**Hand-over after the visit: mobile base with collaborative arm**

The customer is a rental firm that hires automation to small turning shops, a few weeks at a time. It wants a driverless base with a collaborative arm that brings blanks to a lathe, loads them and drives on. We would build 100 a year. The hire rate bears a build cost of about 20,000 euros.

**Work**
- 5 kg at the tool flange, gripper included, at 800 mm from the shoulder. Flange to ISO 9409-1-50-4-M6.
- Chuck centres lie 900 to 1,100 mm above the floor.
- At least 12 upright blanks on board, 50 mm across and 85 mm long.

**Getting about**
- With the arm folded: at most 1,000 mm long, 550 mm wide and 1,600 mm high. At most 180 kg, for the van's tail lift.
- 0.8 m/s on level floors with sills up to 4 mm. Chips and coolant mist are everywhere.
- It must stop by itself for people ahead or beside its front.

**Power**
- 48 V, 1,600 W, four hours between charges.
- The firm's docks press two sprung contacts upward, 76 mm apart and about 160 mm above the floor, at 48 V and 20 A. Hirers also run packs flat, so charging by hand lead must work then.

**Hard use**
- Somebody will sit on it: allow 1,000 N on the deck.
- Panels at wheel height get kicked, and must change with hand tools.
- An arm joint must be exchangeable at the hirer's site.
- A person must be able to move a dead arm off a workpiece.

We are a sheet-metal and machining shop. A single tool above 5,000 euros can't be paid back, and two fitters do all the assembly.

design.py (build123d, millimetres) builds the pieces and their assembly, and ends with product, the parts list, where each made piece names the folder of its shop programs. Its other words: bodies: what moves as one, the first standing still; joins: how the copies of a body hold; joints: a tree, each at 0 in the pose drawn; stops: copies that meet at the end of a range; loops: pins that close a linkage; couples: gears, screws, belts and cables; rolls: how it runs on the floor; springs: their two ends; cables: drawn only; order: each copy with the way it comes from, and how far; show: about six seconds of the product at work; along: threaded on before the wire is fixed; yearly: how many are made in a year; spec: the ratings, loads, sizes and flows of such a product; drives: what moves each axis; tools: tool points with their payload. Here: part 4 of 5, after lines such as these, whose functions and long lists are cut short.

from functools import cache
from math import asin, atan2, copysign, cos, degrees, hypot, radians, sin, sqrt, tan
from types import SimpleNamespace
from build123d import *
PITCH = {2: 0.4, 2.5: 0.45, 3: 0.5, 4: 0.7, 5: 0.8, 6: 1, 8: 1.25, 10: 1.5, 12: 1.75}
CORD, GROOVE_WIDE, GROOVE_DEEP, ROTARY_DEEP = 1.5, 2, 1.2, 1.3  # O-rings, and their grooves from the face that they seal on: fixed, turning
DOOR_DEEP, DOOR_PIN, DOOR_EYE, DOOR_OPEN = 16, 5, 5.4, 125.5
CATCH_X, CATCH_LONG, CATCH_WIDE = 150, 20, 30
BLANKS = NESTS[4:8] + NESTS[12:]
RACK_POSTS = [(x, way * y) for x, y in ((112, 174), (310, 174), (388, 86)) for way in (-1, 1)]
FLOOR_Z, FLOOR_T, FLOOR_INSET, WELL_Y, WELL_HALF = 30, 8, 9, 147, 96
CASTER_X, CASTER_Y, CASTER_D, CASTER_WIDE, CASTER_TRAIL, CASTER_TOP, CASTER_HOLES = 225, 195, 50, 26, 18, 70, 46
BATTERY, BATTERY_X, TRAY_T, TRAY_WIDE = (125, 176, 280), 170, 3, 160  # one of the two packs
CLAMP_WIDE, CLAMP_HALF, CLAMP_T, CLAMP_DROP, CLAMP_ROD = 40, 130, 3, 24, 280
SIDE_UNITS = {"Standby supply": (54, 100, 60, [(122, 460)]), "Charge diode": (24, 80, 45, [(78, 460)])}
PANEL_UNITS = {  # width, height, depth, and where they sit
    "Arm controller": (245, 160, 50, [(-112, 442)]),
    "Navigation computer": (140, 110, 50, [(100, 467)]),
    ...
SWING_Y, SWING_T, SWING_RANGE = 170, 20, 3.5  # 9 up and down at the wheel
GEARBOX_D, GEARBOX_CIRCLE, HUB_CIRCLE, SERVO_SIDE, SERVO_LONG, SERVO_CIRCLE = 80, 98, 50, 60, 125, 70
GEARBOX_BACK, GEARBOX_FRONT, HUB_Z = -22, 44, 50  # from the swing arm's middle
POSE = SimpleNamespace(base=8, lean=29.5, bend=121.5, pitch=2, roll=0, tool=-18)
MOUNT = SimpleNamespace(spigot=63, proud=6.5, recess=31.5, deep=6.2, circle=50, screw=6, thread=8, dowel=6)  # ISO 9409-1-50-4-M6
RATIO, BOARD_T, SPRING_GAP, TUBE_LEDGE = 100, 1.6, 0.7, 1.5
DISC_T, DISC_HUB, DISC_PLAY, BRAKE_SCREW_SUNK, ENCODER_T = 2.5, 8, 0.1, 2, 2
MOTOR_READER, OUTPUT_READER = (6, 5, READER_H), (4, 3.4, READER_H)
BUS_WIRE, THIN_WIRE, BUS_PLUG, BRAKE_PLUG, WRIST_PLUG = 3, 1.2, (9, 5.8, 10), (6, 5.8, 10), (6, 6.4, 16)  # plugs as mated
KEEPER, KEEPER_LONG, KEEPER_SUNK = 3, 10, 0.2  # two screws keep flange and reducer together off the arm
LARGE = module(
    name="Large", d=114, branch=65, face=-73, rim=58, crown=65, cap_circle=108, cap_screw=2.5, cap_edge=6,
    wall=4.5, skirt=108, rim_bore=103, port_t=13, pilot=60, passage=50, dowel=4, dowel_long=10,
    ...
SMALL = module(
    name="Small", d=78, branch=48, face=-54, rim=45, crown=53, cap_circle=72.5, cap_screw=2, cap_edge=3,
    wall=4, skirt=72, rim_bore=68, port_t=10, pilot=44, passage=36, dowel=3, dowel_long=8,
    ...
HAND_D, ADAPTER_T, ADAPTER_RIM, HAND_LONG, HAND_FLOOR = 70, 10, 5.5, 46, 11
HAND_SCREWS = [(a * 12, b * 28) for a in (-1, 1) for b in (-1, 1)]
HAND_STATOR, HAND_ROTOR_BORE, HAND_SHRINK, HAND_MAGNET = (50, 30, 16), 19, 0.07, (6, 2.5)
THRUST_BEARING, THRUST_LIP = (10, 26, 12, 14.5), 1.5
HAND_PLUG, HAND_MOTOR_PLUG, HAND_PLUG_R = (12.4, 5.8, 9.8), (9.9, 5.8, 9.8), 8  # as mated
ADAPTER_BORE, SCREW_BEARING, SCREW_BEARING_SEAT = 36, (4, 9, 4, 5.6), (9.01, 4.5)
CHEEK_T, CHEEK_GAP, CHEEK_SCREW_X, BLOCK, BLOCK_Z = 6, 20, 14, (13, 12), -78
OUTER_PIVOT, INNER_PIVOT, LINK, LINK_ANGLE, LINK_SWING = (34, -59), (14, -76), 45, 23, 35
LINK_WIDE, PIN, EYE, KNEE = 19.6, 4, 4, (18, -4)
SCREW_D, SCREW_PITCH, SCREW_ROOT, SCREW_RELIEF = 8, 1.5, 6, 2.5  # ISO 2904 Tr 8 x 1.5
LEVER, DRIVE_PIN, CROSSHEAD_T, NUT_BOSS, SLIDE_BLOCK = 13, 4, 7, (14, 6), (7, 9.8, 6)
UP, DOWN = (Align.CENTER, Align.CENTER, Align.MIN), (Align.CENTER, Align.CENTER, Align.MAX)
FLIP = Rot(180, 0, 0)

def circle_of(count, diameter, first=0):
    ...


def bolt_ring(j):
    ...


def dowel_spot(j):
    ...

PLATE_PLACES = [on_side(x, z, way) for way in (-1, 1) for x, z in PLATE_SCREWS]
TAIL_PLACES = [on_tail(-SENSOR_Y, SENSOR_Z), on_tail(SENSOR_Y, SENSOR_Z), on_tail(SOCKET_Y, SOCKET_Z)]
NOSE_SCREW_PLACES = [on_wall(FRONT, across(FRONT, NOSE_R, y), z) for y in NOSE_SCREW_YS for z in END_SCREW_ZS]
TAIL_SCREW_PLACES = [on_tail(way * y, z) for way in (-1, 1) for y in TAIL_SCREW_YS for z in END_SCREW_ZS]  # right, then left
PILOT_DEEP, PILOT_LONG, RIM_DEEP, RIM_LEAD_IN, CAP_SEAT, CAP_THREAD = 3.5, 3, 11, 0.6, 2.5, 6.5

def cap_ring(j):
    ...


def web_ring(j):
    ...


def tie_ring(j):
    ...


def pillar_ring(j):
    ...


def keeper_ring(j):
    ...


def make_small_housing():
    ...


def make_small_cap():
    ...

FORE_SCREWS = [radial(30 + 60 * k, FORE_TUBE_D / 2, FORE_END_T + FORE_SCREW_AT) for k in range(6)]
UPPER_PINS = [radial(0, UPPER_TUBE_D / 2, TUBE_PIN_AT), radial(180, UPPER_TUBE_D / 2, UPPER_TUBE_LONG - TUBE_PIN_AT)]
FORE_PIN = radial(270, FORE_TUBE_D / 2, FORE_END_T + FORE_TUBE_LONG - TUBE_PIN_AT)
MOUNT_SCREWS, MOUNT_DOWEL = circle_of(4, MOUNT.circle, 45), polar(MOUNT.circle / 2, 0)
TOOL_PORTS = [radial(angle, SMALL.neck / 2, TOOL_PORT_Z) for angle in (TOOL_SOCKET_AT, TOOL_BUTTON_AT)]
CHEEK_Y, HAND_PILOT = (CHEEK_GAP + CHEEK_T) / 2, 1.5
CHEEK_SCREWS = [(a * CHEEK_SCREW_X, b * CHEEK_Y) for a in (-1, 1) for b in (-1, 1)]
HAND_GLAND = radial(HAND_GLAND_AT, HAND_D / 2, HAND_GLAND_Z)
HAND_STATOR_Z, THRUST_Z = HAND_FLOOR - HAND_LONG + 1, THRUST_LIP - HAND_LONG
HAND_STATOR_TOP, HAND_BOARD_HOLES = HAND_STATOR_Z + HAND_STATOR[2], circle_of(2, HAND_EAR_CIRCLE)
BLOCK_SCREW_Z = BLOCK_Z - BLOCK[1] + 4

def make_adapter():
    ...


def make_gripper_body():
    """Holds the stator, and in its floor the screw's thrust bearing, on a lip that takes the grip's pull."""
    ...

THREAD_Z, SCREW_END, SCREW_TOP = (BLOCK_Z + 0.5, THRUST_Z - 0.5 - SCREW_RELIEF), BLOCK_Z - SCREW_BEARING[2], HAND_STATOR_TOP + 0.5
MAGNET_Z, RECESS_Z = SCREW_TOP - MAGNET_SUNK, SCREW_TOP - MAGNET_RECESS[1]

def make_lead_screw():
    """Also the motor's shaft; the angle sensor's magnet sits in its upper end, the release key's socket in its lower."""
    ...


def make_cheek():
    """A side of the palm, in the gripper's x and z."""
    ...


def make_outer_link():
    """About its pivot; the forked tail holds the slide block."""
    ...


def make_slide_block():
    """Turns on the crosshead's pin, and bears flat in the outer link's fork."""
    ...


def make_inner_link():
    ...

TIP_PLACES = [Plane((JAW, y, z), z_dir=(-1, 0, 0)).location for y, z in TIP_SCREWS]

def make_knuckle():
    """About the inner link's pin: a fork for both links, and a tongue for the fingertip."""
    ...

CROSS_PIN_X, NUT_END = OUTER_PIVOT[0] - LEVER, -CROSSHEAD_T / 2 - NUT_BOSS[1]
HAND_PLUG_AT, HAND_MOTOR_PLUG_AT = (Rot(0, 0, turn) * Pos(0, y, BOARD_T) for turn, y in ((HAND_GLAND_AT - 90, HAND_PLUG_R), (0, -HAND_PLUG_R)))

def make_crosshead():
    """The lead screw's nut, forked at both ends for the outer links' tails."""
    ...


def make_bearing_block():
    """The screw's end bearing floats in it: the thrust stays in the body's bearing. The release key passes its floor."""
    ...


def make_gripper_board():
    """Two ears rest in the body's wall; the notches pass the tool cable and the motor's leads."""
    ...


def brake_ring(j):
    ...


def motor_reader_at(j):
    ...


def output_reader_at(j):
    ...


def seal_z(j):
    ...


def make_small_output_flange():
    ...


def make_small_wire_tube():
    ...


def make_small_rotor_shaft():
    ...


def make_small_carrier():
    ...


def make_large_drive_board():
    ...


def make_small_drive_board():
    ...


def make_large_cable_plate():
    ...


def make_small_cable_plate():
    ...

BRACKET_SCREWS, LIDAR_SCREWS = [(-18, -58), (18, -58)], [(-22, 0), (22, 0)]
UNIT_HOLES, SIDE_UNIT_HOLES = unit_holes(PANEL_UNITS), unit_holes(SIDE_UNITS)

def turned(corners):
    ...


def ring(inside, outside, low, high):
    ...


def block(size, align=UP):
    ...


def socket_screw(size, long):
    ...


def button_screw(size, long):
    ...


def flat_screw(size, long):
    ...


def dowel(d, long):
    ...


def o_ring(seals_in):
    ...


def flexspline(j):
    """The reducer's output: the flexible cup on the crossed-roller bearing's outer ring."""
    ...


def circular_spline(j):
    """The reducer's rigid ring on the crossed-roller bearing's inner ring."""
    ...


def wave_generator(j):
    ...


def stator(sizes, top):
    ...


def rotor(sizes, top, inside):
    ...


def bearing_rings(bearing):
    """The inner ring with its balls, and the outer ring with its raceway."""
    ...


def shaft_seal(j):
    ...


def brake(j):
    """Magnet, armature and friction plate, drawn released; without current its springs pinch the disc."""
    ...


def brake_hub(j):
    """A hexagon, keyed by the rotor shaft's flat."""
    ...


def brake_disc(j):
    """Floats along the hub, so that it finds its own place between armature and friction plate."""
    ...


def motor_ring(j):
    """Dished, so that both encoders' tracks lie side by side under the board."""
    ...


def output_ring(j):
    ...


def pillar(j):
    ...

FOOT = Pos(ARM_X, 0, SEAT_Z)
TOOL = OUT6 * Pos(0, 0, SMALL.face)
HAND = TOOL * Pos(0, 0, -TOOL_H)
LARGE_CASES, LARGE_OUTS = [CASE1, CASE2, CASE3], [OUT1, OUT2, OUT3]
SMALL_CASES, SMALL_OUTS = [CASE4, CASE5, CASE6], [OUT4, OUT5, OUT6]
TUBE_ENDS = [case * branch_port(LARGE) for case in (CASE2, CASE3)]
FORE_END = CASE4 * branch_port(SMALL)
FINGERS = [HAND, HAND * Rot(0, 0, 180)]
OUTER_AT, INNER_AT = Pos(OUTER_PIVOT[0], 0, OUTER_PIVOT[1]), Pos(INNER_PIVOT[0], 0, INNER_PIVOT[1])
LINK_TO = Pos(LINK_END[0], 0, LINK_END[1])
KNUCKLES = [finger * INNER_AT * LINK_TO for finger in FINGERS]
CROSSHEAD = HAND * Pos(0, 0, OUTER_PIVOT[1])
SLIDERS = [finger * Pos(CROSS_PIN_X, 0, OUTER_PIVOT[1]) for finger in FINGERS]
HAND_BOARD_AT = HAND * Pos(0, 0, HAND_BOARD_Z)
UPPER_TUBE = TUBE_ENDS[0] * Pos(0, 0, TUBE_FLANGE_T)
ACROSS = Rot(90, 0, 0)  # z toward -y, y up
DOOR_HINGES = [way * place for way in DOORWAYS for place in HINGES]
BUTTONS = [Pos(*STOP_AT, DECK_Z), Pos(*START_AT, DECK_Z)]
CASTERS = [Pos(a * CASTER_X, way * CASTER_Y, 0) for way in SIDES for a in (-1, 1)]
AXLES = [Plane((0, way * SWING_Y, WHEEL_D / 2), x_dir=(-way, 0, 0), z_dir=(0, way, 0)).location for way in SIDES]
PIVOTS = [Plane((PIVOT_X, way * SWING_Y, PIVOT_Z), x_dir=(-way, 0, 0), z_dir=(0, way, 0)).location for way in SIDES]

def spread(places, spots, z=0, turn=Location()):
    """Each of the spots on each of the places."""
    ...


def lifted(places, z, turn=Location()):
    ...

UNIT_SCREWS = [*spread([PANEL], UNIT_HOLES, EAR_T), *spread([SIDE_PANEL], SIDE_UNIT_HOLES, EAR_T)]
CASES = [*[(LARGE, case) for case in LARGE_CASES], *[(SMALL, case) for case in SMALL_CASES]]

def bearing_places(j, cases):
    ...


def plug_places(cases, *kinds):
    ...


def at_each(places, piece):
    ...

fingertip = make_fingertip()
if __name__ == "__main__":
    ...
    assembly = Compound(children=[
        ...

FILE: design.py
        *at_each(LARGE_CASES, brake(LARGE)),  # Large brake
        *at_each(LARGE_CASES, brake_disc(LARGE)),  # Large brake disc
        *at_each(LARGE_CASES, brake_hub(LARGE)),  # Large brake hub

        *at_each(spread(LARGE_CASES, brake_ring(LARGE), LARGE.back + LARGE.brake[1] - BRAKE_SCREW_SUNK), socket_screw(LARGE.brake_screw, LARGE.brake_length)),  # Large brake screw
        *at_each(LARGE_CASES, motor_ring(LARGE)),  # Large motor encoder ring
        *at_each(spread(LARGE_CASES, pillar_ring(LARGE), LARGE.back), pillar(LARGE)),  # Large pillar
        *at_each(lifted(LARGE_CASES, LARGE.board_z), make_large_drive_board()),  # Large drive board
        *at_each(plug_places(CASES[:3], "tube power", "branch power"), block(LARGE.power_plug)),  # Large power plug
        *at_each(plug_places(CASES[:3], "motor"), block(LARGE.motor_plug)),  # Large motor plug
        *at_each(plug_places(CASES[:3], "wrist outlet"), block(WRIST_PLUG)),  # Wrist outlet
        *at_each(LARGE_OUTS, output_ring(LARGE)),  # Large output encoder ring
        *at_each(lifted(LARGE_OUTS, LARGE.tail_z), bearing_rings(LARGE.tail)[0]),  # Large tail bearing inner
        *at_each(lifted(LARGE_CASES, LARGE.tail_z), bearing_rings(LARGE.tail)[1]),  # Large tail bearing outer
        *at_each(LARGE_CASES, make_large_cable_plate()),  # Large cable plate
        *at_each(spread(LARGE_CASES, pillar_ring(LARGE), LARGE.plate_top), socket_screw(LARGE.tie, 16)),  # Large board screw
        # Wrist modules
        *at_each(SMALL_CASES, make_small_housing()),  # Small housing
        *at_each(SMALL_CASES, make_small_cap()),  # Small cap
        *at_each(lifted(SMALL_CASES, SMALL.rim - 2.5), o_ring(SMALL.rim_bore)),  # Small cap seal
        *at_each(spread(SMALL_CASES, cap_ring(SMALL), SMALL.rim + CAP_SEAT), socket_screw(SMALL.cap_screw, 8)),  # Small cap screw
        *at_each(SMALL_OUTS, make_small_output_flange()),  # Small output flange
        *at_each(SMALL_OUTS, make_small_wire_tube()),  # Small wire tube
        *at_each(lifted(SMALL_OUTS, seal_z(SMALL)), o_ring(SMALL.skirt)),  # Small output seal
        *at_each(SMALL_OUTS, shaft_seal(SMALL)),  # Small shaft seal
        *at_each(spread(SMALL_OUTS, [dowel_spot(SMALL)], SMALL.face - SMALL.dowel_long / 2), dowel(SMALL.dowel, SMALL.dowel_long)),  # Small dowel
        *at_each(SMALL_OUTS, flexspline(SMALL)),  # Small flexspline
        *at_each(SMALL_CASES, circular_spline(SMALL)),  # Small circular spline
        *at_each(SMALL_CASES, wave_generator(SMALL)),  # Small wave generator
        *at_each(spread(SMALL_OUTS, bolt_ring(SMALL), SMALL.face + SMALL.grip), socket_screw(SMALL.bolt, SMALL.bolt_length)),  # Small output screw
        *at_each(spread(SMALL_OUTS, keeper_ring(SMALL), SMALL.face + KEEPER_SUNK, FLIP), flat_screw(KEEPER, KEEPER_LONG)),  # Small keeper screw
        *at_each(spread(SMALL_CASES, web_ring(SMALL), SMALL.web_seat), socket_screw(SMALL.web_screw, SMALL.web_length)),  # Small web screw
        *at_each(SMALL_CASES, ring(SMALL.shoulder_d, SMALL.bearing[1] - 0.4, SMALL.spring_z, SMALL.spring_z + SPRING_GAP)),  # Small wave spring
        *at_each(SMALL_CASES, make_small_rotor_shaft()),  # Small rotor shaft
        *at_each(SMALL_CASES, rotor(SMALL.stator, SMALL.stator_top, SMALL.rotor_bore)),  # Small rotor
        *at_each(bearing_places(SMALL, SMALL_CASES), bearing_rings(SMALL.bearing)[0]),  # Small bearing inner
        *at_each(bearing_places(SMALL, SMALL_CASES), bearing_rings(SMALL.bearing)[1]),  # Small bearing outer
        *at_each(SMALL_CASES, make_small_carrier()),  # Small carrier
        *at_each(SMALL_CASES, stator(SMALL.stator, SMALL.stator_top)),  # Small stator
        *at_each(spread(SMALL_CASES, tie_ring(SMALL), SMALL.back), socket_screw(SMALL.tie, SMALL.tie_length)),  # Small tie screw
        *at_each(SMALL_CASES, brake(SMALL)),  # Small brake
        *at_each(SMALL_CASES, brake_disc(SMALL)),  # Small brake disc
        *at_each(SMALL_CASES, brake_hub(SMALL)),  # Small brake hub
        *at_each(spread(SMALL_CASES, brake_ring(SMALL), SMALL.back + SMALL.brake[1] - BRAKE_SCREW_SUNK), socket_screw(SMALL.brake_screw, SMALL.brake_length)),  # Small brake screw
        *at_each(SMALL_CASES, motor_ring(SMALL)),  # Small motor encoder ring
        *at_each(spread(SMALL_CASES, pillar_ring(SMALL), SMALL.back), pillar(SMALL)),  # Small pillar
        *at_each(lifted(SMALL_CASES, SMALL.board_z), make_small_drive_board()),  # Small drive board
        *at_each(plug_places(CASES[3:], "tube power", "branch power"), block(SMALL.power_plug)),  # Small power plug
        *at_each(plug_places(CASES[3:], "motor"), block(SMALL.motor_plug)),  # Small motor plug
        *at_each(SMALL_OUTS, output_ring(SMALL)),  # Small output encoder ring
        *at_each(lifted(SMALL_OUTS, SMALL.tail_z), bearing_rings(SMALL.tail)[0]),  # Small tail bearing inner
        *at_each(lifted(SMALL_CASES, SMALL.tail_z), bearing_rings(SMALL.tail)[1]),  # Small tail bearing outer
        *at_each(SMALL_CASES, make_small_cable_plate()),  # Small cable plate
        *at_each(spread(SMALL_CASES, pillar_ring(SMALL), SMALL.plate_top), socket_screw(SMALL.tie, 16)),  # Small board screw
        *at_each([case * motor_reader_at(j) for j, case in CASES], block(MOTOR_READER, DOWN)),  # Motor encoder reader
        *at_each([case * output_reader_at(j) for j, case in CASES], block(OUTPUT_READER, DOWN)),  # Output encoder reader
        *at_each(plug_places(CASES, "tube bus", "branch bus"), block(BUS_PLUG)),  # Bus plug
        *at_each(plug_places(CASES, "brake"), block(BRAKE_PLUG)),  # Brake plug
        # Gripper
        HAND * make_adapter(),  # Adapter-1
        *at_each(spread([HAND], MOUNT_SCREWS, 6.5 - ADAPTER_T, FLIP), socket_screw(MOUNT.screw, 10)),  # Adapter screw
        HAND * Pos(*MOUNT_DOWEL, -6.5) * dowel(MOUNT.dowel, 12),  # Adapter dowel-1
        HAND * make_gripper_body(),  # Gripper body-1
        *at_each(spread([HAND], HAND_SCREWS, 2 - HAND_LONG, FLIP), socket_screw(3, 40)),  # Gripper screw
        HAND * HAND_GLAND * turned([(4.6, -8), (8, -8), (8, 5, 1), (4.6, 5)]),  # Gripper gland-1
        HAND * stator(HAND_STATOR, HAND_STATOR_TOP),  # Gripper motor-1
        HAND * rotor(HAND_STATOR, HAND_STATOR_TOP, HAND_ROTOR_BORE),  # Gripper rotor-1
        HAND * Pos(0, 0, MAGNET_Z) * ring(0, HAND_MAGNET[0], 0, HAND_MAGNET[1]),  # Sensor magnet-1
        HAND * Pos(0, 0, THRUST_Z) * bearing_rings(THRUST_BEARING)[0],  # Thrust bearing inner-1
        HAND * Pos(0, 0, THRUST_Z) * bearing_rings(THRUST_BEARING)[1],  # Thrust bearing outer-1
        HAND_BOARD_AT * make_gripper_board(),  # Gripper board-1
        HAND_BOARD_AT * HAND_PLUG_AT * block(HAND_PLUG),  # Gripper plug-1
        HAND_BOARD_AT * HAND_MOTOR_PLUG_AT * block(HAND_MOTOR_PLUG),  # Gripper motor plug-1
        *at_each(spread([HAND_BOARD_AT], HAND_BOARD_HOLES, BOARD_T), socket_screw(2.5, 6)),  # Gripper board screw
        HAND * make_lead_screw(),  # Lead screw-1
        CROSSHEAD * make_crosshead(),  # Crosshead-1
        *at_each([CROSSHEAD * Pos(way * CROSS_PIN_X, 9, 0) * ACROSS for way in (1, -1)], dowel(DRIVE_PIN, 18)),  # Crosshead pin
        *at_each(SLIDERS, make_slide_block()),  # Slide block
        *at_each(spread(FINGERS, [(0, CHEEK_Y)]), make_cheek()),  # Cheek
        *at_each(spread([HAND], CHEEK_SCREWS, HAND_FLOOR - HAND_LONG), flat_screw(3, 16)),  # Cheek screw
        HAND * Pos(0, 0, BLOCK_Z) * make_bearing_block(),  # Bearing block-1
        *at_each(spread(FINGERS, [(0, -CHEEK_Y - CHEEK_T / 2)], BLOCK_SCREW_Z, ACROSS), button_screw(3, 10)),  # Block screw
        HAND * Pos(0, 0, SCREW_END) * bearing_rings(SCREW_BEARING)[0],  # Screw bearing inner-1
        HAND * Pos(0, 0, SCREW_END) * bearing_rings(SCREW_BEARING)[1],  # Screw bearing outer-1
        *at_each([finger * OUTER_AT for finger in FINGERS], make_outer_link()),  # Outer link
        *at_each([finger * INNER_AT * Rot(0, 90 - LINK_ANGLE, 0) for finger in FINGERS], make_inner_link()),  # Inner link
        *at_each(KNUCKLES, make_knuckle()),  # Knuckle
        *at_each(spread([finger * pivot for finger in FINGERS for pivot in (OUTER_AT, INNER_AT)], [(0, 15)], 0, ACROSS), dowel(PIN, 30)),  # Palm pin
        *at_each(spread([finger * pivot * LINK_TO for finger in FINGERS for pivot in (OUTER_AT, INNER_AT)], [(0, 15)], 0, ACROSS), dowel(PIN, 30)),  # Knuckle pin
        KNUCKLES[0] * fingertip,  # Dark fingertip-1
        KNUCKLES[1] * fingertip,  # Bright fingertip-1
        *at_each([knuckle * spot for knuckle in KNUCKLES for spot in TIP_PLACES], flat_screw(3, 10)),  # Fingertip screw
    ])


# ---- The product
X, Y, Z = (1, 0, 0), (0, 1, 0), (0, 0, 1)
WHITE, BLACK, BLUE = "white paint", "black paint", "#0a9ce8 paint"
STEEL, SHEET, ALLOY, HARD_ALLOY = "mild steel S235", "steel DC01", "aluminium 6061-T6", "aluminium 7075-T6"
ARM_BODIES = ["base", "shoulder", "upper arm", "forearm", "wrist 1", "wrist 2", "hand"]
AXES = ["J1 base", "J2 shoulder", "J3 elbow", "J4 wrist", "J5 wrist", "J6 tool"]
SIDE_NAMES = ["right", "left"]


def point(place, x=0, y=0, z=0):
    return [round(v, 3) for v in (place * Pos(x, y, z)).position]


def toward(place, x=0, y=0, z=1):
    return [round(v, 5) for v in ((place * Pos(x, y, z)).position - place.position).normalized()]


def minus(way):
    return [-v for v in way]


def names(piece, count=1, group=0):
    """The copies of a piece that belong to one of several like groups."""
    return [f"{piece}-{group * count + k + 1}" for k in range(count)]


def made(name, material, finish, **more):
    return {name: {"folder": name.lower().replace(" ", "_"), "material": material, "finish": finish, **more}}


def bought(name, what, finish=None, grams=None, **more):
    return {name: {"bought": what, **({"finish": finish} if finish else {}), **({"grams": grams} if grams else {}), **more}}


def threads(size, spots, first, last, male=False, pitch=None):
    return [{"male": male, "d": size, "pitch": pitch or PITCH[size], "from": [x, y, first], "to": [x, y, last]} for x, y in spots]


def put(copies, way=Z, travel=30, **more):
    return {"put": [copies] if isinstance(copies, str) else copies, "from": list(way), "travel": travel, **more}


def lead(copies, *moves):
    """A way in of several straight moves, from the place outward."""
    return {"put": [copies] if isinstance(copies, str) else copies, "path": [list(move) for move in moves]}


def group(name, first, *steps):
    return {"group": name, "steps": [{"put": [first] if isinstance(first, str) else first}, *steps]}


def hinge(name, on, moves, place, axis=Z, **more):
    return {"name": name, "type": "hinge", "on": on, "moves": moves, "at": point(place), "axis": toward(place, *axis), **more}


def module_pieces(j):
    n, big = j.name, j is LARGE
    reducer = f"strain wave reducer, hollow hat type, size {j.size}, {RATIO}:1, high torque, with crossed roller bearing"
    motor = f"frameless torque motor {j.stator[0]} x {j.stator[2]}, 48 V {j.watts} W"
    spring_brake = f"spring-applied friction brake {j.brake[0]} x {j.brake[1]}, {j.brake_torque} N m, 24 V {j.brake_watts} W"
    tail = f"sealed thin-section ball bearing {j.tail_name}-2RS, {j.tail[0]} x {j.tail[1]} x {j.tail[2]}"
    return {
        **made(f"{n} housing", "aluminium A356", WHITE),
        **made(f"{n} cap", ALLOY, WHITE),
        **made(f"{n} output flange", ALLOY, "aluminium"),
        **made(f"{n} wire tube", ALLOY, "aluminium"),
        **made(f"{n} rotor shaft", "alloy steel 42CrMo4", "steel"),
        **made(f"{n} carrier", ALLOY, "aluminium"),
        **made(f"{n} drive board", "FR4", "green plastic"),
        **made(f"{n} cable plate", ALLOY, "aluminium"),
        **bought(f"{n} flexspline", reducer, "steel", 520 if big else 160, threads=threads(KEEPER, keeper_ring(j), j.flange_top, j.flange_top + KEEPER_LONG - 3)),
        **bought(f"{n} circular spline", reducer, "steel", 560 if big else 130, threads=threads(j.web_screw, web_ring(j), j.spline_top, j.spline_top - j.web_length + 2)),
        **bought(f"{n} wave generator", reducer, "steel", 200 if big else 45),
        **bought(f"{n} stator", motor, "copper", 450 if big else 140),
        **bought(f"{n} rotor", motor, "steel", 150 if big else 40),
        **bought(f"{n} brake", spring_brake, "steel", 240 if big else 105),
        **bought(f"{n} brake disc", spring_brake, "steel", 15 if big else 6),
        **bought(f"{n} brake hub", spring_brake, "steel", 11 if big else 7),
        # The rotor's bearings are the 2RS kind: their lips keep the reducer's grease from motor and brake.
        **bought(f"{n} bearing inner", f"BEARING {j.bearing_name}"),
        **bought(f"{n} bearing outer", f"BEARING {j.bearing_name}"),
        **bought(f"{n} tail bearing inner", tail, "steel", 2 if big else 1.5),
        **bought(f"{n} tail bearing outer", tail, "steel", 2 if big else 1.5),
        **bought(f"{n} wave spring", f"wave spring washer for {j.bearing[1]} mm bearing seats", "steel", material="spring steel"),
        **bought(f"{n} motor encoder ring", f"magnetic incremental encoder ring {j.rings[0]} mm on a tolerance-ring hub", "steel", 22 if big else 12),
        **bought(f"{n} output encoder ring", f"magnetic absolute encoder ring {j.rings[1]} mm on a tolerance-ring hub", "steel", 14 if big else 9),
        **bought(f"{n} power plug", "XT30 plug and socket, 2 poles, 15 A, 30 A peak" if big else "Nano-Fit plug and socket, 2 poles, 8 A", "yellow plastic" if big else "black plastic", 2 if big else 1),
        **bought(f"{n} motor plug", "MR30 plug and socket, 3 poles, 15 A, 30 A peak" if big else "Nano-Fit plug and socket, 3 poles, 8 A", "yellow plastic" if big else "black plastic", 3 if big else 1.5),
        **bought(f"{n} pillar", f"hexagon pillar M{j.tie} x {j.pillar}, male and female", "brass", 4 if big else 3, threads=threads(j.tie, [(0, 0)], 0, -6, True) + threads(j.tie, [(0, 0)], j.pillar, j.pillar - 8)),
        **bought(f"{n} shaft seal", f"radial shaft seal {j.seal[0]} x {j.seal[1]} x {j.seal[2]}, FKM", "black rubber", 2 if big else 1, material="rubber FKM"),
        **bought(f"{n} output seal", f"ORING {j.skirt - 2 * CORD:g}x{CORD}", material="rubber NBR"),
        **bought(f"{n} cap seal", f"ORING {j.rim_bore - 2 * CORD:g}x{CORD}", material="rubber NBR"),
        **bought(f"{n} dowel", f"ISO2338 {j.dowel}x{j.dowel_long}"),
        **bought(f"{n} output screw", f"ISO4762 M{j.bolt}x{j.bolt_length}"),
        **bought(f"{n} web screw", f"ISO4762 M{j.web_screw}x{j.web_length}"),
        **bought(f"{n} tie screw", f"ISO4762 M{j.tie}x{j.tie_length}"),
        **bought(f"{n} brake screw", f"ISO4762 M{j.brake_screw}x{j.brake_length}"),
        **bought(f"{n} board screw", f"ISO4762 M{j.tie}x16"),
        **bought(f"{n} cap screw", f"ISO4762 M{j.cap_screw}x8", "blackened steel"),
        **bought(f"{n} keeper screw", f"ISO10642 M{KEEPER}x{KEEPER_LONG}"),
    }


def module_plan(k):
    """The bodies, joints, joins and steps of the arm's k-th module."""
    (j, case), axis = CASES[k], AXES[k]
    own = lambda piece, count=1: names(f"{j.name} {piece}", count, k % 3)
    shared = lambda piece, count=1: names(piece, count, k)
    one = lambda piece: own(piece)[0]
    housing_body, output_body = (ARM_BODIES[k + 1], ARM_BODIES[k]) if k < 2 else ARM_BODIES[k:k + 2]
    inner, outer, up, clear = own("bearing inner", 2), own("bearing outer", 2), toward(case), j.crown - j.face + 10
    readers = [*shared("Motor encoder reader"), *shared("Output encoder reader")]
    plugs = [*own("power plug", 2), *own("motor plug"), *shared("Bus plug", 2), *shared("Brake plug"), *shared("Wrist outlet") * (j is LARGE)]
    m = SimpleNamespace(j=j, case=case, housing_body=housing_body, output_body=output_body)
    m.bodies = {
        output_body: [*map(one, ("output flange", "wire tube", "output seal", "shaft seal", "dowel", "flexspline", "output encoder ring", "tail bearing inner")), *own("output screw", j.bolts), *own("keeper screw", 2)],
        housing_body: [*map(one, ("housing", "cap", "cap seal", "circular spline", "wave spring", "carrier", "stator", "brake", "drive board", "cable plate", "tail bearing outer")), *outer, *readers, *plugs,
                       *own("cap screw", 4), *own("web screw", j.web_screws), *own("tie screw", 4), *own("brake screw", 3), *own("pillar", 3), *own("board screw", 3)],
        f"{axis} rotor": [*map(one, ("rotor shaft", "rotor", "wave generator", "brake hub", "brake disc", "motor encoder ring")), *inner],
    }
    m.joins = [
        [one("stator"), one("carrier"), "press"],  # shrunk in at 150 C; it stays tight 60 K above the room
        [one("rotor"), one("rotor shaft"), "glue"],  # retaining compound
        *[[copy, one("drive board"), "solder"] for copy in (*readers, *plugs)],
        *[[copy, one("rotor shaft"), "press"] for copy in (*inner, one("wave generator"), one("motor encoder ring"))],
        *[[one(piece), one("wire tube"), "press"] for piece in ("output flange", "output encoder ring", "tail bearing inner")],
        [one("shaft seal"), one("output flange"), "press"],
    ]
    m.joints = [hinge(axis, ARM_BODIES[k], ARM_BODIES[k + 1], case, range=RANGES[k]), hinge(f"{axis} rotor", housing_body, f"{axis} rotor", case)]
    m.couple = {"follows": f"{axis} rotor", "drive": axis, "ratio": RATIO if k < 2 else -RATIO, "between": [one("wave generator"), one("flexspline")], "unit": True}
    # Large: the motor's lasting 1.6 N m, times 100 at 72 %, is 115 N m; the reducer bears a mean of 140. Small: the reducer's mean of 14 N m is the limit.
    m.drive = {"joint": axis, "by": [one("stator"), one("rotor")], "rated": 115 if j is LARGE else 14, "peak": 150 if j is LARGE else 28, "speed": 180, "brake": True}
    # The module is built, zeroed and run on the bench. Its output screws stay captive under the housing's ledge;
    # they are driven into the link, and out again, through the key holes, with only the cap off.
    unit = group(
        f"{axis} module", [one("flexspline"), one("circular spline")],
        put(own("output screw", j.bolts), up, j.bolt_length + 5),
        group(f"{axis} rotor", one("rotor shaft"), put(own("rotor"), minus(up), 60), put([inner[0], outer[0]], minus(up), 40), put([inner[1], outer[1]], up, 30)),
        group(f"{axis} housing", one("housing"), put(own("wave spring"), up, clear), put(f"@{axis} rotor", up, clear), put(own("wave generator"), minus(up), 45)),
        put(f"@{axis} housing", up, clear),
        put(own("web screw", j.web_screws), up, clear),
        group(f"{axis} stator", one("carrier"), put(own("stator"), minus(up), 40)),
        put(f"@{axis} stator", up, clear),
        put(own("tie screw", 4), up, clear),
        put([one("brake"), one("brake disc"), one("brake hub")], up, 60),
        put(own("brake screw", 3), up, 60),
        # The ring is pressed on against an anvil that reaches the shaft's nose through the open reducer, so no force passes through the balls.
        put(own("motor encoder ring"), up, 60),
        group(f"{axis} output", one("output flange"), put(own("wire tube"), up, 30), put(own("shaft seal"), up, clear), put(own("output seal"), up, 10, in_place="opened")),
        put(f"@{axis} output", minus(up), clear),
        put(own("keeper screw", 2), minus(up), 15),
        put(own("output encoder ring"), up, 60),
        put(own("pillar", 3), up, 60),
        group(f"{axis} board", one("drive board"), put(readers, minus(up), 10), put(plugs, up, 10)),
        put(f"@{axis} board", up, 40),
        put([one("tail bearing inner"), one("tail bearing outer")], up, 40),
        put(own("cable plate"), up, 40),
        put(own("board screw", 3), up, 40),
    )
    m.steps = [put(own("dowel"), up, 10), unit, put(f"@{axis} module", up, 15)]
    m.closing = [group(f"{axis} cap", one("cap"), put(own("cap seal"), minus(up), 10, in_place="opened")), put(f"@{axis} cap", up, 20), put(own("cap screw", 4), up, 15)]
    return m


RANGES = [[-limit - drawn, limit - drawn] for limit, drawn in ((175, POSE.base), (175, POSE.lean), (160, -POSE.bend), (175, -POSE.pitch), (175, POSE.roll - 90), (175, POSE.tool))]
MODULES = [module_plan(k) for k in range(6)]
LIFT, SWING = 120, -85
GRIP_TURNS, GRIP_CLEAR, GRIP_BLANK = (round(LEVER * tan(radians(swing)) / SCREW_PITCH * 360) for swing in (LINK_SWING, 13, -4.04))

GEARBOX_NAME = "planetary hub gearbox 20:1 with flange output on two sealed ball bearings"
SERVO_NAME = "servo motor 48 V 400 W, 60 flange, with sine-cosine safety encoder and 24 V spring brake with hand release"
CASTER_NAME = "swivel castor 50 mm, 80 kg, plate 60 x 60"
WHEEL_NAME = "drive wheel 180 x 40, polyurethane tread on an aluminium hub"
LIDAR_NAME = "safety lidar 270 degrees, 24 V 4 W"
HAND_MOTOR_NAME = f"frameless torque motor {HAND_STATOR[0]} x {HAND_STATOR[2]}, 24 V 60 W"
THRUST_NAME = "double-row angular contact ball bearing 3000-2RS, 10 x 26 x 12"
PLUG_NAME = "M12 tool socket, 5 poles, 4 A, with right-angle plug"
BARREL = threads(22, [(0, 0)], 0, -16, True, 1.5)

PIECES = {
    **made("Floor plate", STEEL, BLACK), **made("Caster bridge", STEEL, BLACK), **made("Pivot lug", STEEL, BLACK), **made("Hood tab", STEEL, BLACK),
    **made("Battery tray", STEEL, BLACK), **made("Charge bay", STEEL, BLACK), **made("Battery clamp", STEEL, "zinc steel"), **made("Lidar bracket", STEEL, BLACK),
    **made("Wheel arch", SHEET, BLACK), **made("Wheel wall", SHEET, BLACK),
    **made("Swing arm", "structural steel S355", "zinc steel"), **made("Pivot pin", "alloy steel 42CrMo4", "blackened steel"), **made("Spring", "spring steel", "steel"),
    **made("Spring post", "free-cutting steel 11SMnPb30", "zinc steel"), **made("Spring cap", "free-cutting steel 11SMnPb30", "zinc steel"),
    **made("Frame foot", STEEL, BLACK, threads=threads(6, [(BATTERY_X, 0)], FLOOR_T, 0)), **made("Pedestal post", STEEL, BLACK), **made("Front post", STEEL, BLACK), **made("Rail", STEEL, BLACK),
    **made("Cross rail", STEEL, BLACK), **made("Post cap", STEEL, BLACK), **made("Arm plate", STEEL, BLACK), **made("Panel", "galvanised steel DX51D", "zinc steel"),
    **made("Side panel", "galvanised steel DX51D", "zinc steel"),
    **made("Dock block", "acetal (POM)", "black plastic"), **made("Dock contact", "copper", "copper"), **made("Dock cover", SHEET, WHITE),
    **made("Shell", SHEET, WHITE), **made("Front", SHEET, WHITE), **made("Nose", SHEET, WHITE), **made("Slot plate", SHEET, WHITE), **made("Slot wall", SHEET, WHITE),
    **made("Deck", STEEL, WHITE), **made("Pedestal wall", SHEET, WHITE), **made("Pedestal slope", SHEET, WHITE), **made("Pedestal top", SHEET, WHITE),
    **made("Door", SHEET, WHITE), **made("Hinge block", STEEL, WHITE), **made("Catch bracket", SHEET, WHITE), **made("Side plate", SHEET, BLUE),
    **made("Nose plate", SHEET, BLUE), **made("Right tail plate", SHEET, BLUE), **made("Left tail plate", SHEET, BLUE),
    **made("Rack plate", "aluminium 5052-H32", BLACK), **made("Rack post", ALLOY, "aluminium"), **made("Cup", ALLOY, BLACK),
    **bought("Blank", "sawn and centred aluminium blank 50 x 85", "aluminium", material=ALLOY, prop=True),
    **made("Foot", ALLOY, WHITE), **made("Upper tube", ALLOY, WHITE), **made("Tube flange", ALLOY, "aluminium"), **made("Grey ring", "silicone", "#a4a6a9 rubber"),
    **made("Elbow", "aluminium A356", WHITE), **made("Fore tube", ALLOY, WHITE), **made("Forearm end", ALLOY, WHITE), **made("Tool flange", ALLOY, "aluminium"),
    **module_pieces(LARGE), **module_pieces(SMALL),
    **made("Adapter", ALLOY, "aluminium"), **made("Gripper body", ALLOY, "aluminium"), **made("Gripper board", "FR4", "green plastic"),
    **made("Crosshead", "phosphor bronze", "bronze", threads=threads(SCREW_D, [(0, 0)], CROSSHEAD_T / 2, NUT_END, pitch=SCREW_PITCH)), **made("Slide block", "phosphor bronze", "bronze"),
    **made("Lead screw", "alloy steel 42CrMo4", "steel", threads=threads(SCREW_D, [(0, 0)], *THREAD_Z, True, SCREW_PITCH)),
    **made("Cheek", ALLOY, "aluminium"), **made("Bearing block", ALLOY, "aluminium"), **made("Outer link", HARD_ALLOY, "aluminium"),
    **made("Inner link", ALLOY, "aluminium"), **made("Knuckle", HARD_ALLOY, "aluminium"),
    **made("Dark fingertip", HARD_ALLOY, BLACK, folder="fingertip"), **made("Bright fingertip", HARD_ALLOY, "aluminium", folder="fingertip"),
    **bought("Caster plate", CASTER_NAME, "zinc steel", 90), **bought("Caster fork", CASTER_NAME, "zinc steel", 150), **bought("Caster wheel", CASTER_NAME, "black plastic", 70),
    **bought("Pivot bush", "flanged plain bush 12 x 14 x 9", "bronze", 4, material="sintered bronze"),
    **bought("Wheel gearbox", GEARBOX_NAME, "steel", 1500, threads=threads(4, circle_of(4, SERVO_CIRCLE, 45), GEARBOX_BACK, GEARBOX_BACK + 10)),
    **bought("Wheel gearbox flange", GEARBOX_NAME, "steel", 650, threads=threads(6, circle_of(6, HUB_CIRCLE), HUB_Z, HUB_Z - 12)),
    **bought("Wheel gearbox sun", GEARBOX_NAME, "steel", 120),
    **bought("Wheel servo", SERVO_NAME, "black paint", 1650), **bought("Wheel servo shaft", SERVO_NAME, "steel", 85),
    **bought("Wheel hub", WHEEL_NAME, "aluminium", 600), **bought("Tyre", WHEEL_NAME, "#d9b31c plastic", 300, material="polyurethane"),
    **bought("Battery", "LiFePO4 battery 24 V 40 Ah with handle, shrouded plug, fuse, protection board and thermistor", "black plastic", 12500),
    **bought("Lidar base", LIDAR_NAME, "#14508c paint", 170, threads=threads(3, LIDAR_SCREWS, 0, 7)), **bought("Lidar head", LIDAR_NAME, "black plastic", 80),
    **bought("Arm controller", "arm controller 48 V 15 A, 30 A peak, with 20 A output fuse, 24 V logic input, safe stop and release inputs, safe standstill output, inrush limiter, brake chopper and CAN master", "aluminium", 2100),
    **bought("Navigation computer", "fanless computer 24 V 25 W with inertial sensor", "black paint", 1000),
    **bought("Radio", "sealed WLAN client with built-in antenna, 24 V 3 W", "black plastic", 100),
    **bought("Charge relay", "charge relay 48 V 30 A with 25 A fuse, coil 24 V", "grey plastic", 120),
    **bought("Charge diode", "blocking diode module 100 V 30 A with heat sink and 25 A fuse", "aluminium", 110),
    **bought("Isolator", "battery isolator switch 48 V 100 A", "red plastic", 180),
    **bought("Wheel driver", "servo driver 48 V 30 A peak with safe stop and torque-off inputs, brake output, encoder pass-through, chopper and fuse", "black paint", 400),
    **bought("Converter", "DC converter 48 V to 24 V 10 A with fuse", "aluminium", 380),
    **bought("Safety controller", "programmable safety controller 24 V with two-channel inputs, separately timed relay outputs and a two-axis speed monitor", "yellow plastic", 420),
    **bought("Brake fuse", "fuse 2 A 32 V in its holder", "black plastic", 20),
    **bought("Standby supply", "uninterruptible supply 24 V 2 A with its own 0.8 Ah battery, charger and fuse", "grey plastic", 480),
    **bought("Release button", "shrouded hold-to-run push button 22 mm, two make contacts, 24 V 2 A", "yellow plastic", 40, threads=BARREL),
    **bought("Joint selector", "rotary switch 22 mm, off and six positions, 24 V", "black plastic", 50, threads=BARREL),
    **bought("Arm socket", "keyed panel socket M22, 2 poles 48 V 30 A and 4 poles 24 V 3 A", "nickel", 60, threads=BARREL + threads(20, [(0, 0)], 15, 3, True, 1)),
    **bought("Arm plug", "keyed cable plug with M20 coupling ring, 2 poles 48 V 30 A and 4 poles 24 V 3 A", "nickel", 70, threads=threads(20, [(0, 0)], 5, 15, pitch=1)),
    **bought("Contact sleeve", "brass spacer sleeve 4.3 x 8 x 30", "brass", material="brass C360"),
    **bought("Contact lug", "tinned copper ring lug M4, 4 mm2, bent 90 degrees", "tin", material="copper"),
    **bought("Contact spring washer", "conical spring washer DIN 6796 M4", "steel", material="spring steel"),
    **bought("Contactor", "DC contactor 48 V 100 A, coil 24 V", "grey plastic", 300),
    **bought("Main fuse", "fuse 60 A 80 V in its holder", "black plastic", 90),
    **bought("Terminal block", "negative busbar terminal block 100 A", "grey plastic", 110),
    **bought("Grommet", "rubber grommet 26 x 20", "black rubber", 4, material="rubber"),
    **bought("Door catch", "push-to-open magnetic catch 12 x 20, 25 N", "black plastic", 10, threads=threads(4, [(0, 0)], CATCH_LONG, CATCH_LONG - 8)),
    **bought("Light strip", "LED strip 24 V 5 W in a smoked silicone sleeve", "black rubber", 60, material="silicone"),
    **bought("Filter mat", "self-adhesive foam filter mat 6 mm", "black foam", 3, material="foam"),
    **bought("Stop button", "emergency stop button 22 mm, two break contacts, 24 V", "#c8102e plastic", 50, threads=BARREL),
    **bought("Start button", "push button 22 mm, 24 V", "dark grey plastic", 35, threads=BARREL),
    **bought("Range sensor", "ultrasonic range sensor M22, 24 V 1 W", "black plastic", 35, threads=BARREL),
    **bought("Charge socket", "charging socket M22, 48 V 20 A", "black plastic", 40, threads=BARREL),
    **bought("Locking ring", "locking ring M22 x 1.5", "black plastic", 3, threads=threads(22, [(0, 0)], 0, 6, pitch=1.5)),
    **bought("Tool socket", PLUG_NAME, "steel", 10, threads=threads(12, [(0, 0)], 0, -12, True, 1)), **bought("Tool plug", PLUG_NAME, "black rubber", 12),
    **bought("Teach button", "push button M12, 24 V, with light ring", "black plastic", 8, threads=threads(12, [(0, 0)], 0, -12, True, 1)),
    **bought("Tool converter", "potted DC converter 48 V to 24 V 60 W, 1 x 1 inch", "aluminium", 18),
    **bought("Motor encoder reader", "magnetic incremental encoder read head, 3.3 V, surface mount", "black plastic", 0.3),
    **bought("Output encoder reader", "magnetic absolute encoder read head, 18 bit, 3.3 V, surface mount", "black plastic", 0.2),
    **bought("Bus plug", "JST ZE plug and socket, 4 poles, 2 A", "white plastic", 0.6), **bought("Brake plug", "JST ZE plug and socket, 2 poles, 2 A", "white plastic", 0.4),
    **bought("Wrist outlet", "Nano-Fit plug and socket, 2 poles, 8 A", "black plastic", 1),
    **bought("Gripper plug", "JST XH plug and socket, 4 poles, 3 A", "white plastic", 0.8), **bought("Gripper motor plug", "JST XH plug and socket, 3 poles, 3 A", "white plastic", 0.6),
    **bought("Gripper motor", HAND_MOTOR_NAME, "copper", 120), **bought("Gripper rotor", HAND_MOTOR_NAME, "steel", 34),
    **bought("Sensor magnet", "diametric magnet 6 x 2.5, NdFeB N42H", "steel", 0.5),
    **bought("Thrust bearing inner", THRUST_NAME, "steel", 10), **bought("Thrust bearing outer", THRUST_NAME, "steel", 16),
    **bought("Crosshead pin", f"hardened and ground dowel pin ISO 8734, {DRIVE_PIN} x 18", "steel", material="bearing steel 100Cr6"),
    **bought("Hood spacer", "nylon spacer 4.5 x 12, 1 to 6 thick, picked to the gap", "white plastic", material="PA6"),
    **bought("Gripper gland", "cable gland M8", "black plastic", 3, threads=threads(8, [(0, 0)], 0, -8, True)),
    **{name: {"bought": what} for name, what in {
        "Caster screw": "ISO7380 M5x8", "Pivot clip": "DIN6799 9", "Spring screw": "ISO10642 M8x80", "Gearbox screw": "ISO4762 M6x20", "Servo screw": "ISO4762 M4x16",
        "Wheel screw": "ISO4762 M6x16", "Frame screw": "ISO4762 M8x16", "Clamp rod": f"ROD M6x{CLAMP_ROD}", "Clamp nut": "ISO7040 M6", "Contact screw": "ISO10642 M4x45",
        "Contact washer": "ISO7089 M4", "Contact nut": "ISO4032 M4", "Dock cover screw": "ISO7380 M4x12", "Dock screw": "ISO4762 M5x16", "Bracket screw": "ISO7380 M5x10", "Lidar screw": "ISO4762 M3x8",
        "Panel screw": "ISO7380 M4x8", "Unit screw": "ISO7380 M4x6", "Deck screw": "ISO10642 M4x10", "Hood screw": "ISO7380 M4x12", "Hinge washer": "NYLON M5",
        "Hinge pin": "ISO2338 5x16", "Catch screw": "ISO7380 M4x8", "Clinch nut": "CLINCH M4", "Panel nut": "CLINCH M4", "Deck nut": "CLINCH M4", "Bay nut": "CLINCH M4",
        "Radio screw": "ISO7380 M4x8", "Side plate screw": "ISO7380 M4x8", "Nose nut": "CLINCH M4", "Tail nut": "CLINCH M4", "End plate screw": "ISO7380 M4x8", "Rack screw": "ISO4762 M4x50",
        "Cup screw": "ISO4762 M3x10", "Foot dowel": "ISO2338 6x16", "Tube flange screw": "ISO4762 M5x16", "Tube flange dowel": "ISO2338 4x10",
        "Forearm end screw": "ISO4762 M3x12", "Forearm end dowel": "ISO2338 3x8", "Fore tube screw": "ISO10642 M3x10", "Arch screw": "ISO4762 M5x10",
        "Arm plate screw": "ISO7380 M8x16", "Upper tube pin": "ISO2338 4x6", "Fore tube pin": "ISO2338 4x8", "Adapter screw": "ISO4762 M6x10", "Adapter dowel": "ISO2338 6x12",
        "Gripper board screw": "ISO4762 M2.5x6", "Cheek screw": "ISO10642 M3x16", "Block screw": "ISO7380 M3x10",
        "Screw bearing inner": "BEARING 684", "Screw bearing outer": "BEARING 684", "Palm pin": "ISO2338 4x30", "Knuckle pin": "ISO2338 4x30"}.items()},
    **bought("Foot screw", "ISO4762 M8x30", "blackened steel"), **bought("Gripper screw", "ISO4762 M3x40", "blackened steel"),
    **bought("Fingertip screw", "ISO10642 M3x10", "blackened steel"),
}

BODIES = {
    "base": ["Floor plate-1"],
    "right door": ["Door-1"],
    "left door": ["Door-2"],
    "blank": ["Blank-5"],
    "shoulder": [],
    "upper arm": ["Upper tube-1", *names("Upper tube pin", 2), *names("Tube flange", 2), *names("Grey ring", 2), *names("Tube flange screw", 2 * LARGE.bolts), *names("Tube flange dowel", 2)],
    "forearm": ["Elbow-1", "Fore tube-1", "Fore tube pin-1", "Forearm end-1", "Forearm end dowel-1", *names("Forearm end screw", SMALL.bolts), *names("Fore tube screw", 6)],
    "hand": ["Tool flange-1", "Tool converter-1", "Tool socket-1", "Tool plug-1", "Teach button-1", "Adapter-1", "Adapter dowel-1", "Gripper body-1", "Gripper gland-1", "Gripper motor-1",
             "Gripper board-1", "Gripper plug-1", "Gripper motor plug-1", "Thrust bearing outer-1", "Bearing block-1", "Screw bearing outer-1", *names("Adapter screw", 4), *names("Gripper screw", 4),
             *names("Gripper board screw", 2), *names("Cheek", 2), *names("Cheek screw", 4), *names("Block screw", 2), *names("Palm pin", 4)],
    "lead screw": ["Lead screw-1", "Gripper rotor-1", "Sensor magnet-1", "Thrust bearing inner-1", "Screw bearing inner-1"],
    "crosshead": ["Crosshead-1", *names("Crosshead pin", 2)],
}
JOINTS = [
    *[hinge(f"{side} door", "base", f"{side} door", DOOR_HINGES[2 * k], minus(Z), range=[0, DOOR_OPEN], holds_by=[f"Door catch-{k + 1}", f"Door-{k + 1}"]) for k, side in enumerate(SIDE_NAMES)],
    {"name": "blank", "type": "turn-slide", "on": "base", "moves": "blank", "at": point(FOOT), "axis": list(Z), "range": {"slide": [0, LIFT], "turn": [SWING, 0]}, "after": {"blank.slide": LIFT}, "loose": True},
    *[joint for m in MODULES for joint in m.joints],
    hinge("grip", "hand", "lead screw", HAND, range=[-GRIP_TURNS, GRIP_TURNS]),
    {"name": "crosshead", "type": "slide", "on": "hand", "moves": "crosshead", "at": point(CROSSHEAD), "axis": toward(HAND)},
]
COUPLES = [*[m.couple for m in MODULES], {"follows": "crosshead", "drive": "grip", "ratio": -SCREW_PITCH / 360, "between": ["Crosshead-1", "Lead screw-1"]}]
# The motor drives the greased trapezoidal screw direct: its peak gives 1160 N of thrust and 160 N a jaw, and the screw then locks itself.
# That is 8 MPa on the nut's flanks, 12 between slide block and fork, and 18 on the block's pin.
DRIVES = [*[m.drive for m in MODULES], {"joint": "grip", "by": ["Gripper motor-1", "Gripper rotor-1"], "rated": 0.33, "peak": 0.72, "speed": 5400}]
LOOPS = []
SIDE_NUTS, SIDE_UNIT_SCREWS = (names(piece, len(UNIT_SCREWS))[len(UNIT_HOLES):] for piece in ("Panel nut", "Unit screw"))
STOPS = [{"joint": f"{side} door", "at": angle, "between": [f"Door-{k + 1}", stop]} for k, side in enumerate(SIDE_NAMES) for angle, stop in ((0, f"Door catch-{k + 1}"), (DOOR_OPEN, "Shell-1"))]
JOINS = [
    # MIG on chassis and frame; TIG on the hood, ground flush
    *[["Floor plate-1", copy, "weld"] for copy in (*names("Caster bridge", 4), *names("Pivot lug", 4), *names("Hood tab", 4), "Battery tray-1", "Charge bay-1")],
    *[[f"Pedestal post-{k + 1}", copy, "weld"] for k in range(4) for copy in (f"Frame foot-{k // 2 + 1}", f"Cross rail-{k % 2 + 1}", f"Post cap-{k + 1}")],
    *[[f"Wheel arch-{k}", f"Wheel wall-{k}", "weld"] for k in (1, 2)],
    *[[f"Front post-{k + 1}", copy, "weld"] for k in range(2) for copy in (f"Frame foot-{k + 1}", f"Rail-{k + 1}", "Cross rail-3")],
    ["Rail-1", "Pedestal post-2", "weld"], ["Rail-2", "Pedestal post-4", "weld"],
    *[["Shell-1", copy, "weld"] for copy in ("Front-1", "Nose-1", "Slot wall-1", "Deck-1", "Pedestal slope-1", *names("Catch bracket", 2), *names("Slot plate", 2), *names("Hinge block", 4))],
    *[[a, b, "weld"] for a, b in (("Slot plate-1", "Nose-1"), ("Slot plate-2", "Front-1"), ("Slot plate-1", "Slot wall-1"), ("Slot plate-2", "Slot wall-1"), ("Deck-1", "Front-1"),
                                  ("Pedestal wall-1", "Deck-1"), ("Pedestal wall-1", "Pedestal slope-1"), ("Pedestal top-1", "Pedestal wall-1"), ("Pedestal top-1", "Pedestal slope-1"))],
    *[[nut, host, "press"] for name, count, host in (("Clinch nut", len(PLATE_PLACES), "Shell-1"), ("Panel nut", len(UNIT_HOLES), "Panel-1"),
                                                    ("Deck nut", len(RACK_POSTS), "Deck-1"), ("Bay nut", 2, "Charge bay-1"),
                                                    ("Nose nut", len(NOSE_SCREW_PLACES), "Nose-1"), ("Tail nut", len(TAIL_SCREW_PLACES), "Shell-1")) for nut in names(name, count)],
    *[[nut, "Side panel-1", "press"] for nut in SIDE_NUTS],
    *[[f"Hinge pin-{k}", f"Hinge block-{k}", "press"] for k in range(1, 5)],
    ["Light strip-1", "Nose-1", "glue"], ["Filter mat-1", "Nose-1", "glue"],
    *[[blank, "Deck-1", "rests"] for blank in names("Blank", len(BLANKS)) if blank not in BODIES["blank"]],
    *[[pin, "Arm plate-1", "press"] for pin in names("Foot dowel", 2)],
    *[[pin, seat, "press"] for pin, seat in (("Large dowel-1", "Foot-1"), ("Large dowel-2", "Large housing-1"), ("Large dowel-3", "Elbow-1"), ("Small dowel-1", "Small housing-2"),
                                            ("Small dowel-2", "Small housing-3"), ("Small dowel-3", "Tool flange-1"), ("Tube flange dowel-1", "Large housing-2"),
                                            ("Tube flange dowel-2", "Large housing-3"), ("Forearm end dowel-1", "Small housing-1"), ("Adapter dowel-1", "Adapter-1"))],
    # structural epoxy on the tubes' spigots
    *[[flange, "Upper tube-1", "glue"] for flange in names("Tube flange", 2)], ["Fore tube-1", "Elbow-1", "glue"],
    *[[f"Upper tube pin-{k}", f"Tube flange-{k}", "press"] for k in (1, 2)], ["Fore tube pin-1", "Elbow-1", "press"],
    *[join for m in MODULES for join in m.joins],
    ["Tool converter-1", "Tool flange-1", "glue"],  # heat-conducting adhesive
    ["Gripper motor-1", "Gripper body-1", "press"],  # shrunk in, like the joints' stators
    *[[plug, "Gripper board-1", "solder"] for plug in ("Gripper plug-1", "Gripper motor plug-1")],
    # retaining compound, so that no press force passes through the balls
    *[[copy, "Lead screw-1", "glue"] for copy in ("Gripper rotor-1", "Sensor magnet-1", "Thrust bearing inner-1", "Screw bearing inner-1")], ["Thrust bearing outer-1", "Gripper body-1", "glue"],
    *[[pin, "Crosshead-1", "press"] for pin in names("Crosshead pin", 2)],
    *[[pin, cheek, "press"] for pin in names("Palm pin", 4) for cheek in names("Cheek", 2)],
]
for m in MODULES:
    for body, copies in m.bodies.items():
        BODIES.setdefault(body, []).extend(copies)

FINGER_STEPS, DRIVE_STEPS = [], []
for k, finger in enumerate(FINGERS):
    outer, inner, knuckle, slider, n = f"outer link {k + 1}", f"inner link {k + 1}", f"finger {k + 1}", f"slide block {k + 1}", k + 1
    tip, pins, side = ("Dark fingertip-1", "Bright fingertip-1")[k], names("Knuckle pin", 2, k), toward(finger, *Y)
    BODIES |= {outer: [f"Outer link-{n}"], inner: [f"Inner link-{n}"], slider: [f"Slide block-{n}"], knuckle: [f"Knuckle-{n}", tip, *pins, *names("Fingertip screw", 4, k)]}
    JOINTS += [hinge(outer, "hand", outer, finger * OUTER_AT, Y), hinge(inner, "hand", inner, finger * INNER_AT, Y), hinge(knuckle, outer, knuckle, finger * OUTER_AT * LINK_TO, Y),
               {"name": slider, "type": "slide", "on": outer, "moves": slider, "at": point(SLIDERS[k]), "axis": toward(finger, *X)}]
    LOOPS += [{"between": [inner, knuckle], "at": point(KNUCKLES[k]), "axis": side}, {"between": [slider, "crosshead"], "at": point(SLIDERS[k]), "axis": side}]
    JOINS += [[pin, f"Knuckle-{n}", "press"] for pin in pins]
    FINGER_STEPS += [
        group(knuckle, f"Knuckle-{n}", put(tip, toward(finger, 1, 0, 0), 20), put(names("Fingertip screw", 4, k), toward(finger, -1, 0, 0), 15),
              put([f"Outer link-{n}", f"Inner link-{n}"], toward(finger), 30), put(pins, side, 35)),
        put(f"@{knuckle}", toward(finger, *X), 50), put(names("Palm pin", 2, k), side, 35)]

# The drives are serviced with hood and arm in place, the robot jacked up and the blue plate off: wheel and gearbox come out by the arch,
# pivot pin, spring and cap by the two windows, and servo and swing arm by the left door, after the packs. The lidar drops through its hatch in the floor.
for k, side in enumerate(SIDE_NAMES):
    arm, wheel, shaft, n, out = f"{side} swing arm", f"{side} wheel", f"{side} wheel rotor", k + 1, toward(AXLES[k])
    bushes = names("Pivot bush", 2, k)
    BODIES |= {arm: [f"Swing arm-{n}", f"Wheel gearbox-{n}", f"Wheel servo-{n}", *bushes, *names("Gearbox screw", 6, k), *names("Servo screw", 4, k)],
               wheel: [f"Wheel gearbox flange-{n}", f"Wheel hub-{n}", f"Tyre-{n}", *names("Wheel screw", 6, k)], shaft: [f"Wheel servo shaft-{n}", f"Wheel gearbox sun-{n}"]}
    JOINTS += [hinge(arm, "base", arm, Pos(*point(PIVOTS[k])), minus(Y), range=[-SWING_RANGE, SWING_RANGE]), hinge(wheel, arm, wheel, Pos(*point(AXLES[k])), Y), hinge(shaft, arm, shaft, Pos(*point(AXLES[k])), Y)]
    STOPS += [{"joint": arm, "at": -SWING_RANGE, "between": [f"Swing arm-{n}", f"Spring post-{n}"]}, {"joint": arm, "at": SWING_RANGE, "between": [f"Swing arm-{n}", f"Spring cap-{n}"]}]
    COUPLES.append({"follows": shaft, "drive": wheel, "ratio": 20, "between": [f"Wheel gearbox sun-{n}", f"Wheel gearbox flange-{n}"], "unit": True})
    DRIVES.append({"joint": wheel, "by": [f"Wheel servo-{n}", f"Wheel servo shaft-{n}"], "rated": 24, "peak": 60, "speed": 640, "brake": True})
    JOINS += [[bush, f"Swing arm-{n}", "press"] for bush in bushes]
    DRIVE_STEPS += [
        group(arm, f"Swing arm-{n}", put(bushes[0], out, 15), put(bushes[1], minus(out), 15),
              put([f"Wheel gearbox-{n}", f"Wheel gearbox flange-{n}", f"Wheel gearbox sun-{n}"], out, 50), put(names("Gearbox screw", 6, k), out, 25),
              put([f"Wheel servo-{n}", f"Wheel servo shaft-{n}"], minus(out), 40), put(names("Servo screw", 4, k), minus(out), 140),
              put([f"Wheel hub-{n}", f"Tyre-{n}"], out, 50), put(names("Wheel screw", 6, k), out, 20)),
        put(f"Spring post-{n}"),
        lead(f"@{arm}", (0, 0, 45), [250 * v for v in out]),
        put(f"Pivot pin-{n}", out, 50), put(f"Pivot clip-{n}", Z, 20), put(f"Spring-{n}"), put(f"Spring cap-{n}", Z, 60), put(f"Spring screw-{n}", minus(Z), 85),
        group(f"{side} wheel box", f"Wheel arch-{n}", put(f"Wheel wall-{n}", minus(out), 10)), put(f"@{side} wheel box", Z, 170), put(names("Arch screw", 2, k), Z, 170)]

for k, caster in enumerate(CASTERS):
    swivel, wheel = f"caster {k + 1}", f"caster wheel {k + 1}"
    BODIES |= {swivel: [f"Caster fork-{k + 1}"], wheel: [f"Caster wheel-{k + 1}"]}
    JOINTS += [hinge(swivel, "base", swivel, caster * Pos(0, 0, CASTER_TOP - 8)), hinge(wheel, swivel, wheel, caster * Pos(-CASTER_TRAIL, 0, CASTER_D / 2), Y)]

UNIT_COPIES, SIDE_COPIES = ([copy for name, unit in units.items() for copy in names(name, len(unit[3]))] for units in (PANEL_UNITS, SIDE_UNITS))
DEVICES = list(zip(("Stop button-1", "Start button-1", "Range sensor-1", "Range sensor-2", "Charge socket-1"), (*BUTTONS, *TAIL_PLACES)))
UPPER_WAY, FORE_WAY, HAND_UP = toward(TUBE_ENDS[0]), toward(FORE_END), toward(HAND)
INWARD, BATTERY_WAY, OPEN_DOOR = (Y, minus(Y)), [(0, 0, 165), (-45, 0, 0), (0, 400, 0)], {"Door-2": [0, 700, 0]}
# Every screw is set with medium thread locker, and the joints' flange faces with liquid gasket.
# The leads are drawn through as the links go on, and plugged in from above before the caps close the joints.
ARM_STEPS = [
    *MODULES[0].steps, *MODULES[1].steps,
    put("Tube flange dowel-1", UPPER_WAY, 10), put("Tube flange-1", UPPER_WAY, 10), put(names("Tube flange screw", LARGE.bolts), UPPER_WAY, 20),
    group("upper tube", "Upper tube-1", put("Grey ring-1", minus(UPPER_WAY)), put("Grey ring-2", UPPER_WAY)),
    put("@upper tube", UPPER_WAY, 40),
    put("Upper tube pin-1", toward(UPPER_TUBE * UPPER_PINS[0]), 10, aside={"Grey ring-1": [50 * v for v in UPPER_WAY]}),
    group("wrist", "Tool flange-1", put("Tool converter-1", toward(TOOL), 40), put("Teach button-1", toward(TOOL * TOOL_PORTS[1]), 15), put(["Tool socket-1", "Tool plug-1"], toward(TOOL * TOOL_PORTS[0]), 15),
          *MODULES[5].steps, *MODULES[4].steps, *MODULES[3].steps,
          put("Forearm end dowel-1", FORE_WAY, 10), put("Forearm end-1", FORE_WAY, 10), put(names("Forearm end screw", SMALL.bolts), FORE_WAY, 40)),
    group("forearm", "Elbow-1", put("Fore tube-1", minus(FORE_WAY)), put("Fore tube pin-1", toward(FORE_END * FORE_PIN), 10), *MODULES[2].steps,
          put("Tube flange dowel-2", minus(UPPER_WAY), 10), put("Tube flange-2", minus(UPPER_WAY), 10), put(names("Tube flange screw", LARGE.bolts, 1), minus(UPPER_WAY), 20)),
    put("@forearm", UPPER_WAY, 40),
    put("Upper tube pin-2", toward(UPPER_TUBE * UPPER_PINS[1]), 10, aside={"Grey ring-2": [-50 * v for v in UPPER_WAY]}),
    put("@wrist", minus(FORE_WAY)), *[put(f"Fore tube screw-{k + 1}", toward(FORE_END * spot), 12) for k, spot in enumerate(FORE_SCREWS)],
    *[step for m in MODULES for step in m.closing],
]
ORDER = [
    group("bay", "Charge bay-1", put(names("Bay nut", 2), X, 10)),
    group("chassis", "Floor plate-1", put([*names("Caster bridge", 4), *names("Pivot lug", 4), *names("Hood tab", 4), "Battery tray-1"]), put("@bay"),
          *[put([f"Caster plate-{k}", f"Caster fork-{k}", f"Caster wheel-{k}"], minus(Z), 80) for k in range(1, 5)], put(names("Caster screw", 16), minus(Z), 80)),
    {"put": ["@chassis"]},
    group("frame", "Cross rail-2", put(["Pedestal post-2"], minus(Y)), put(["Pedestal post-4"], Y), put(names("Rail", 2), X), put(names("Front post", 2), X), put("Cross rail-3", X, 50),
          put(names("Frame foot", 2), minus(Z)), put(["Pedestal post-1", "Pedestal post-3"]), put("Cross rail-1", minus(X), 50), put(names("Post cap", 4))),
    put("@frame", Z, 300),
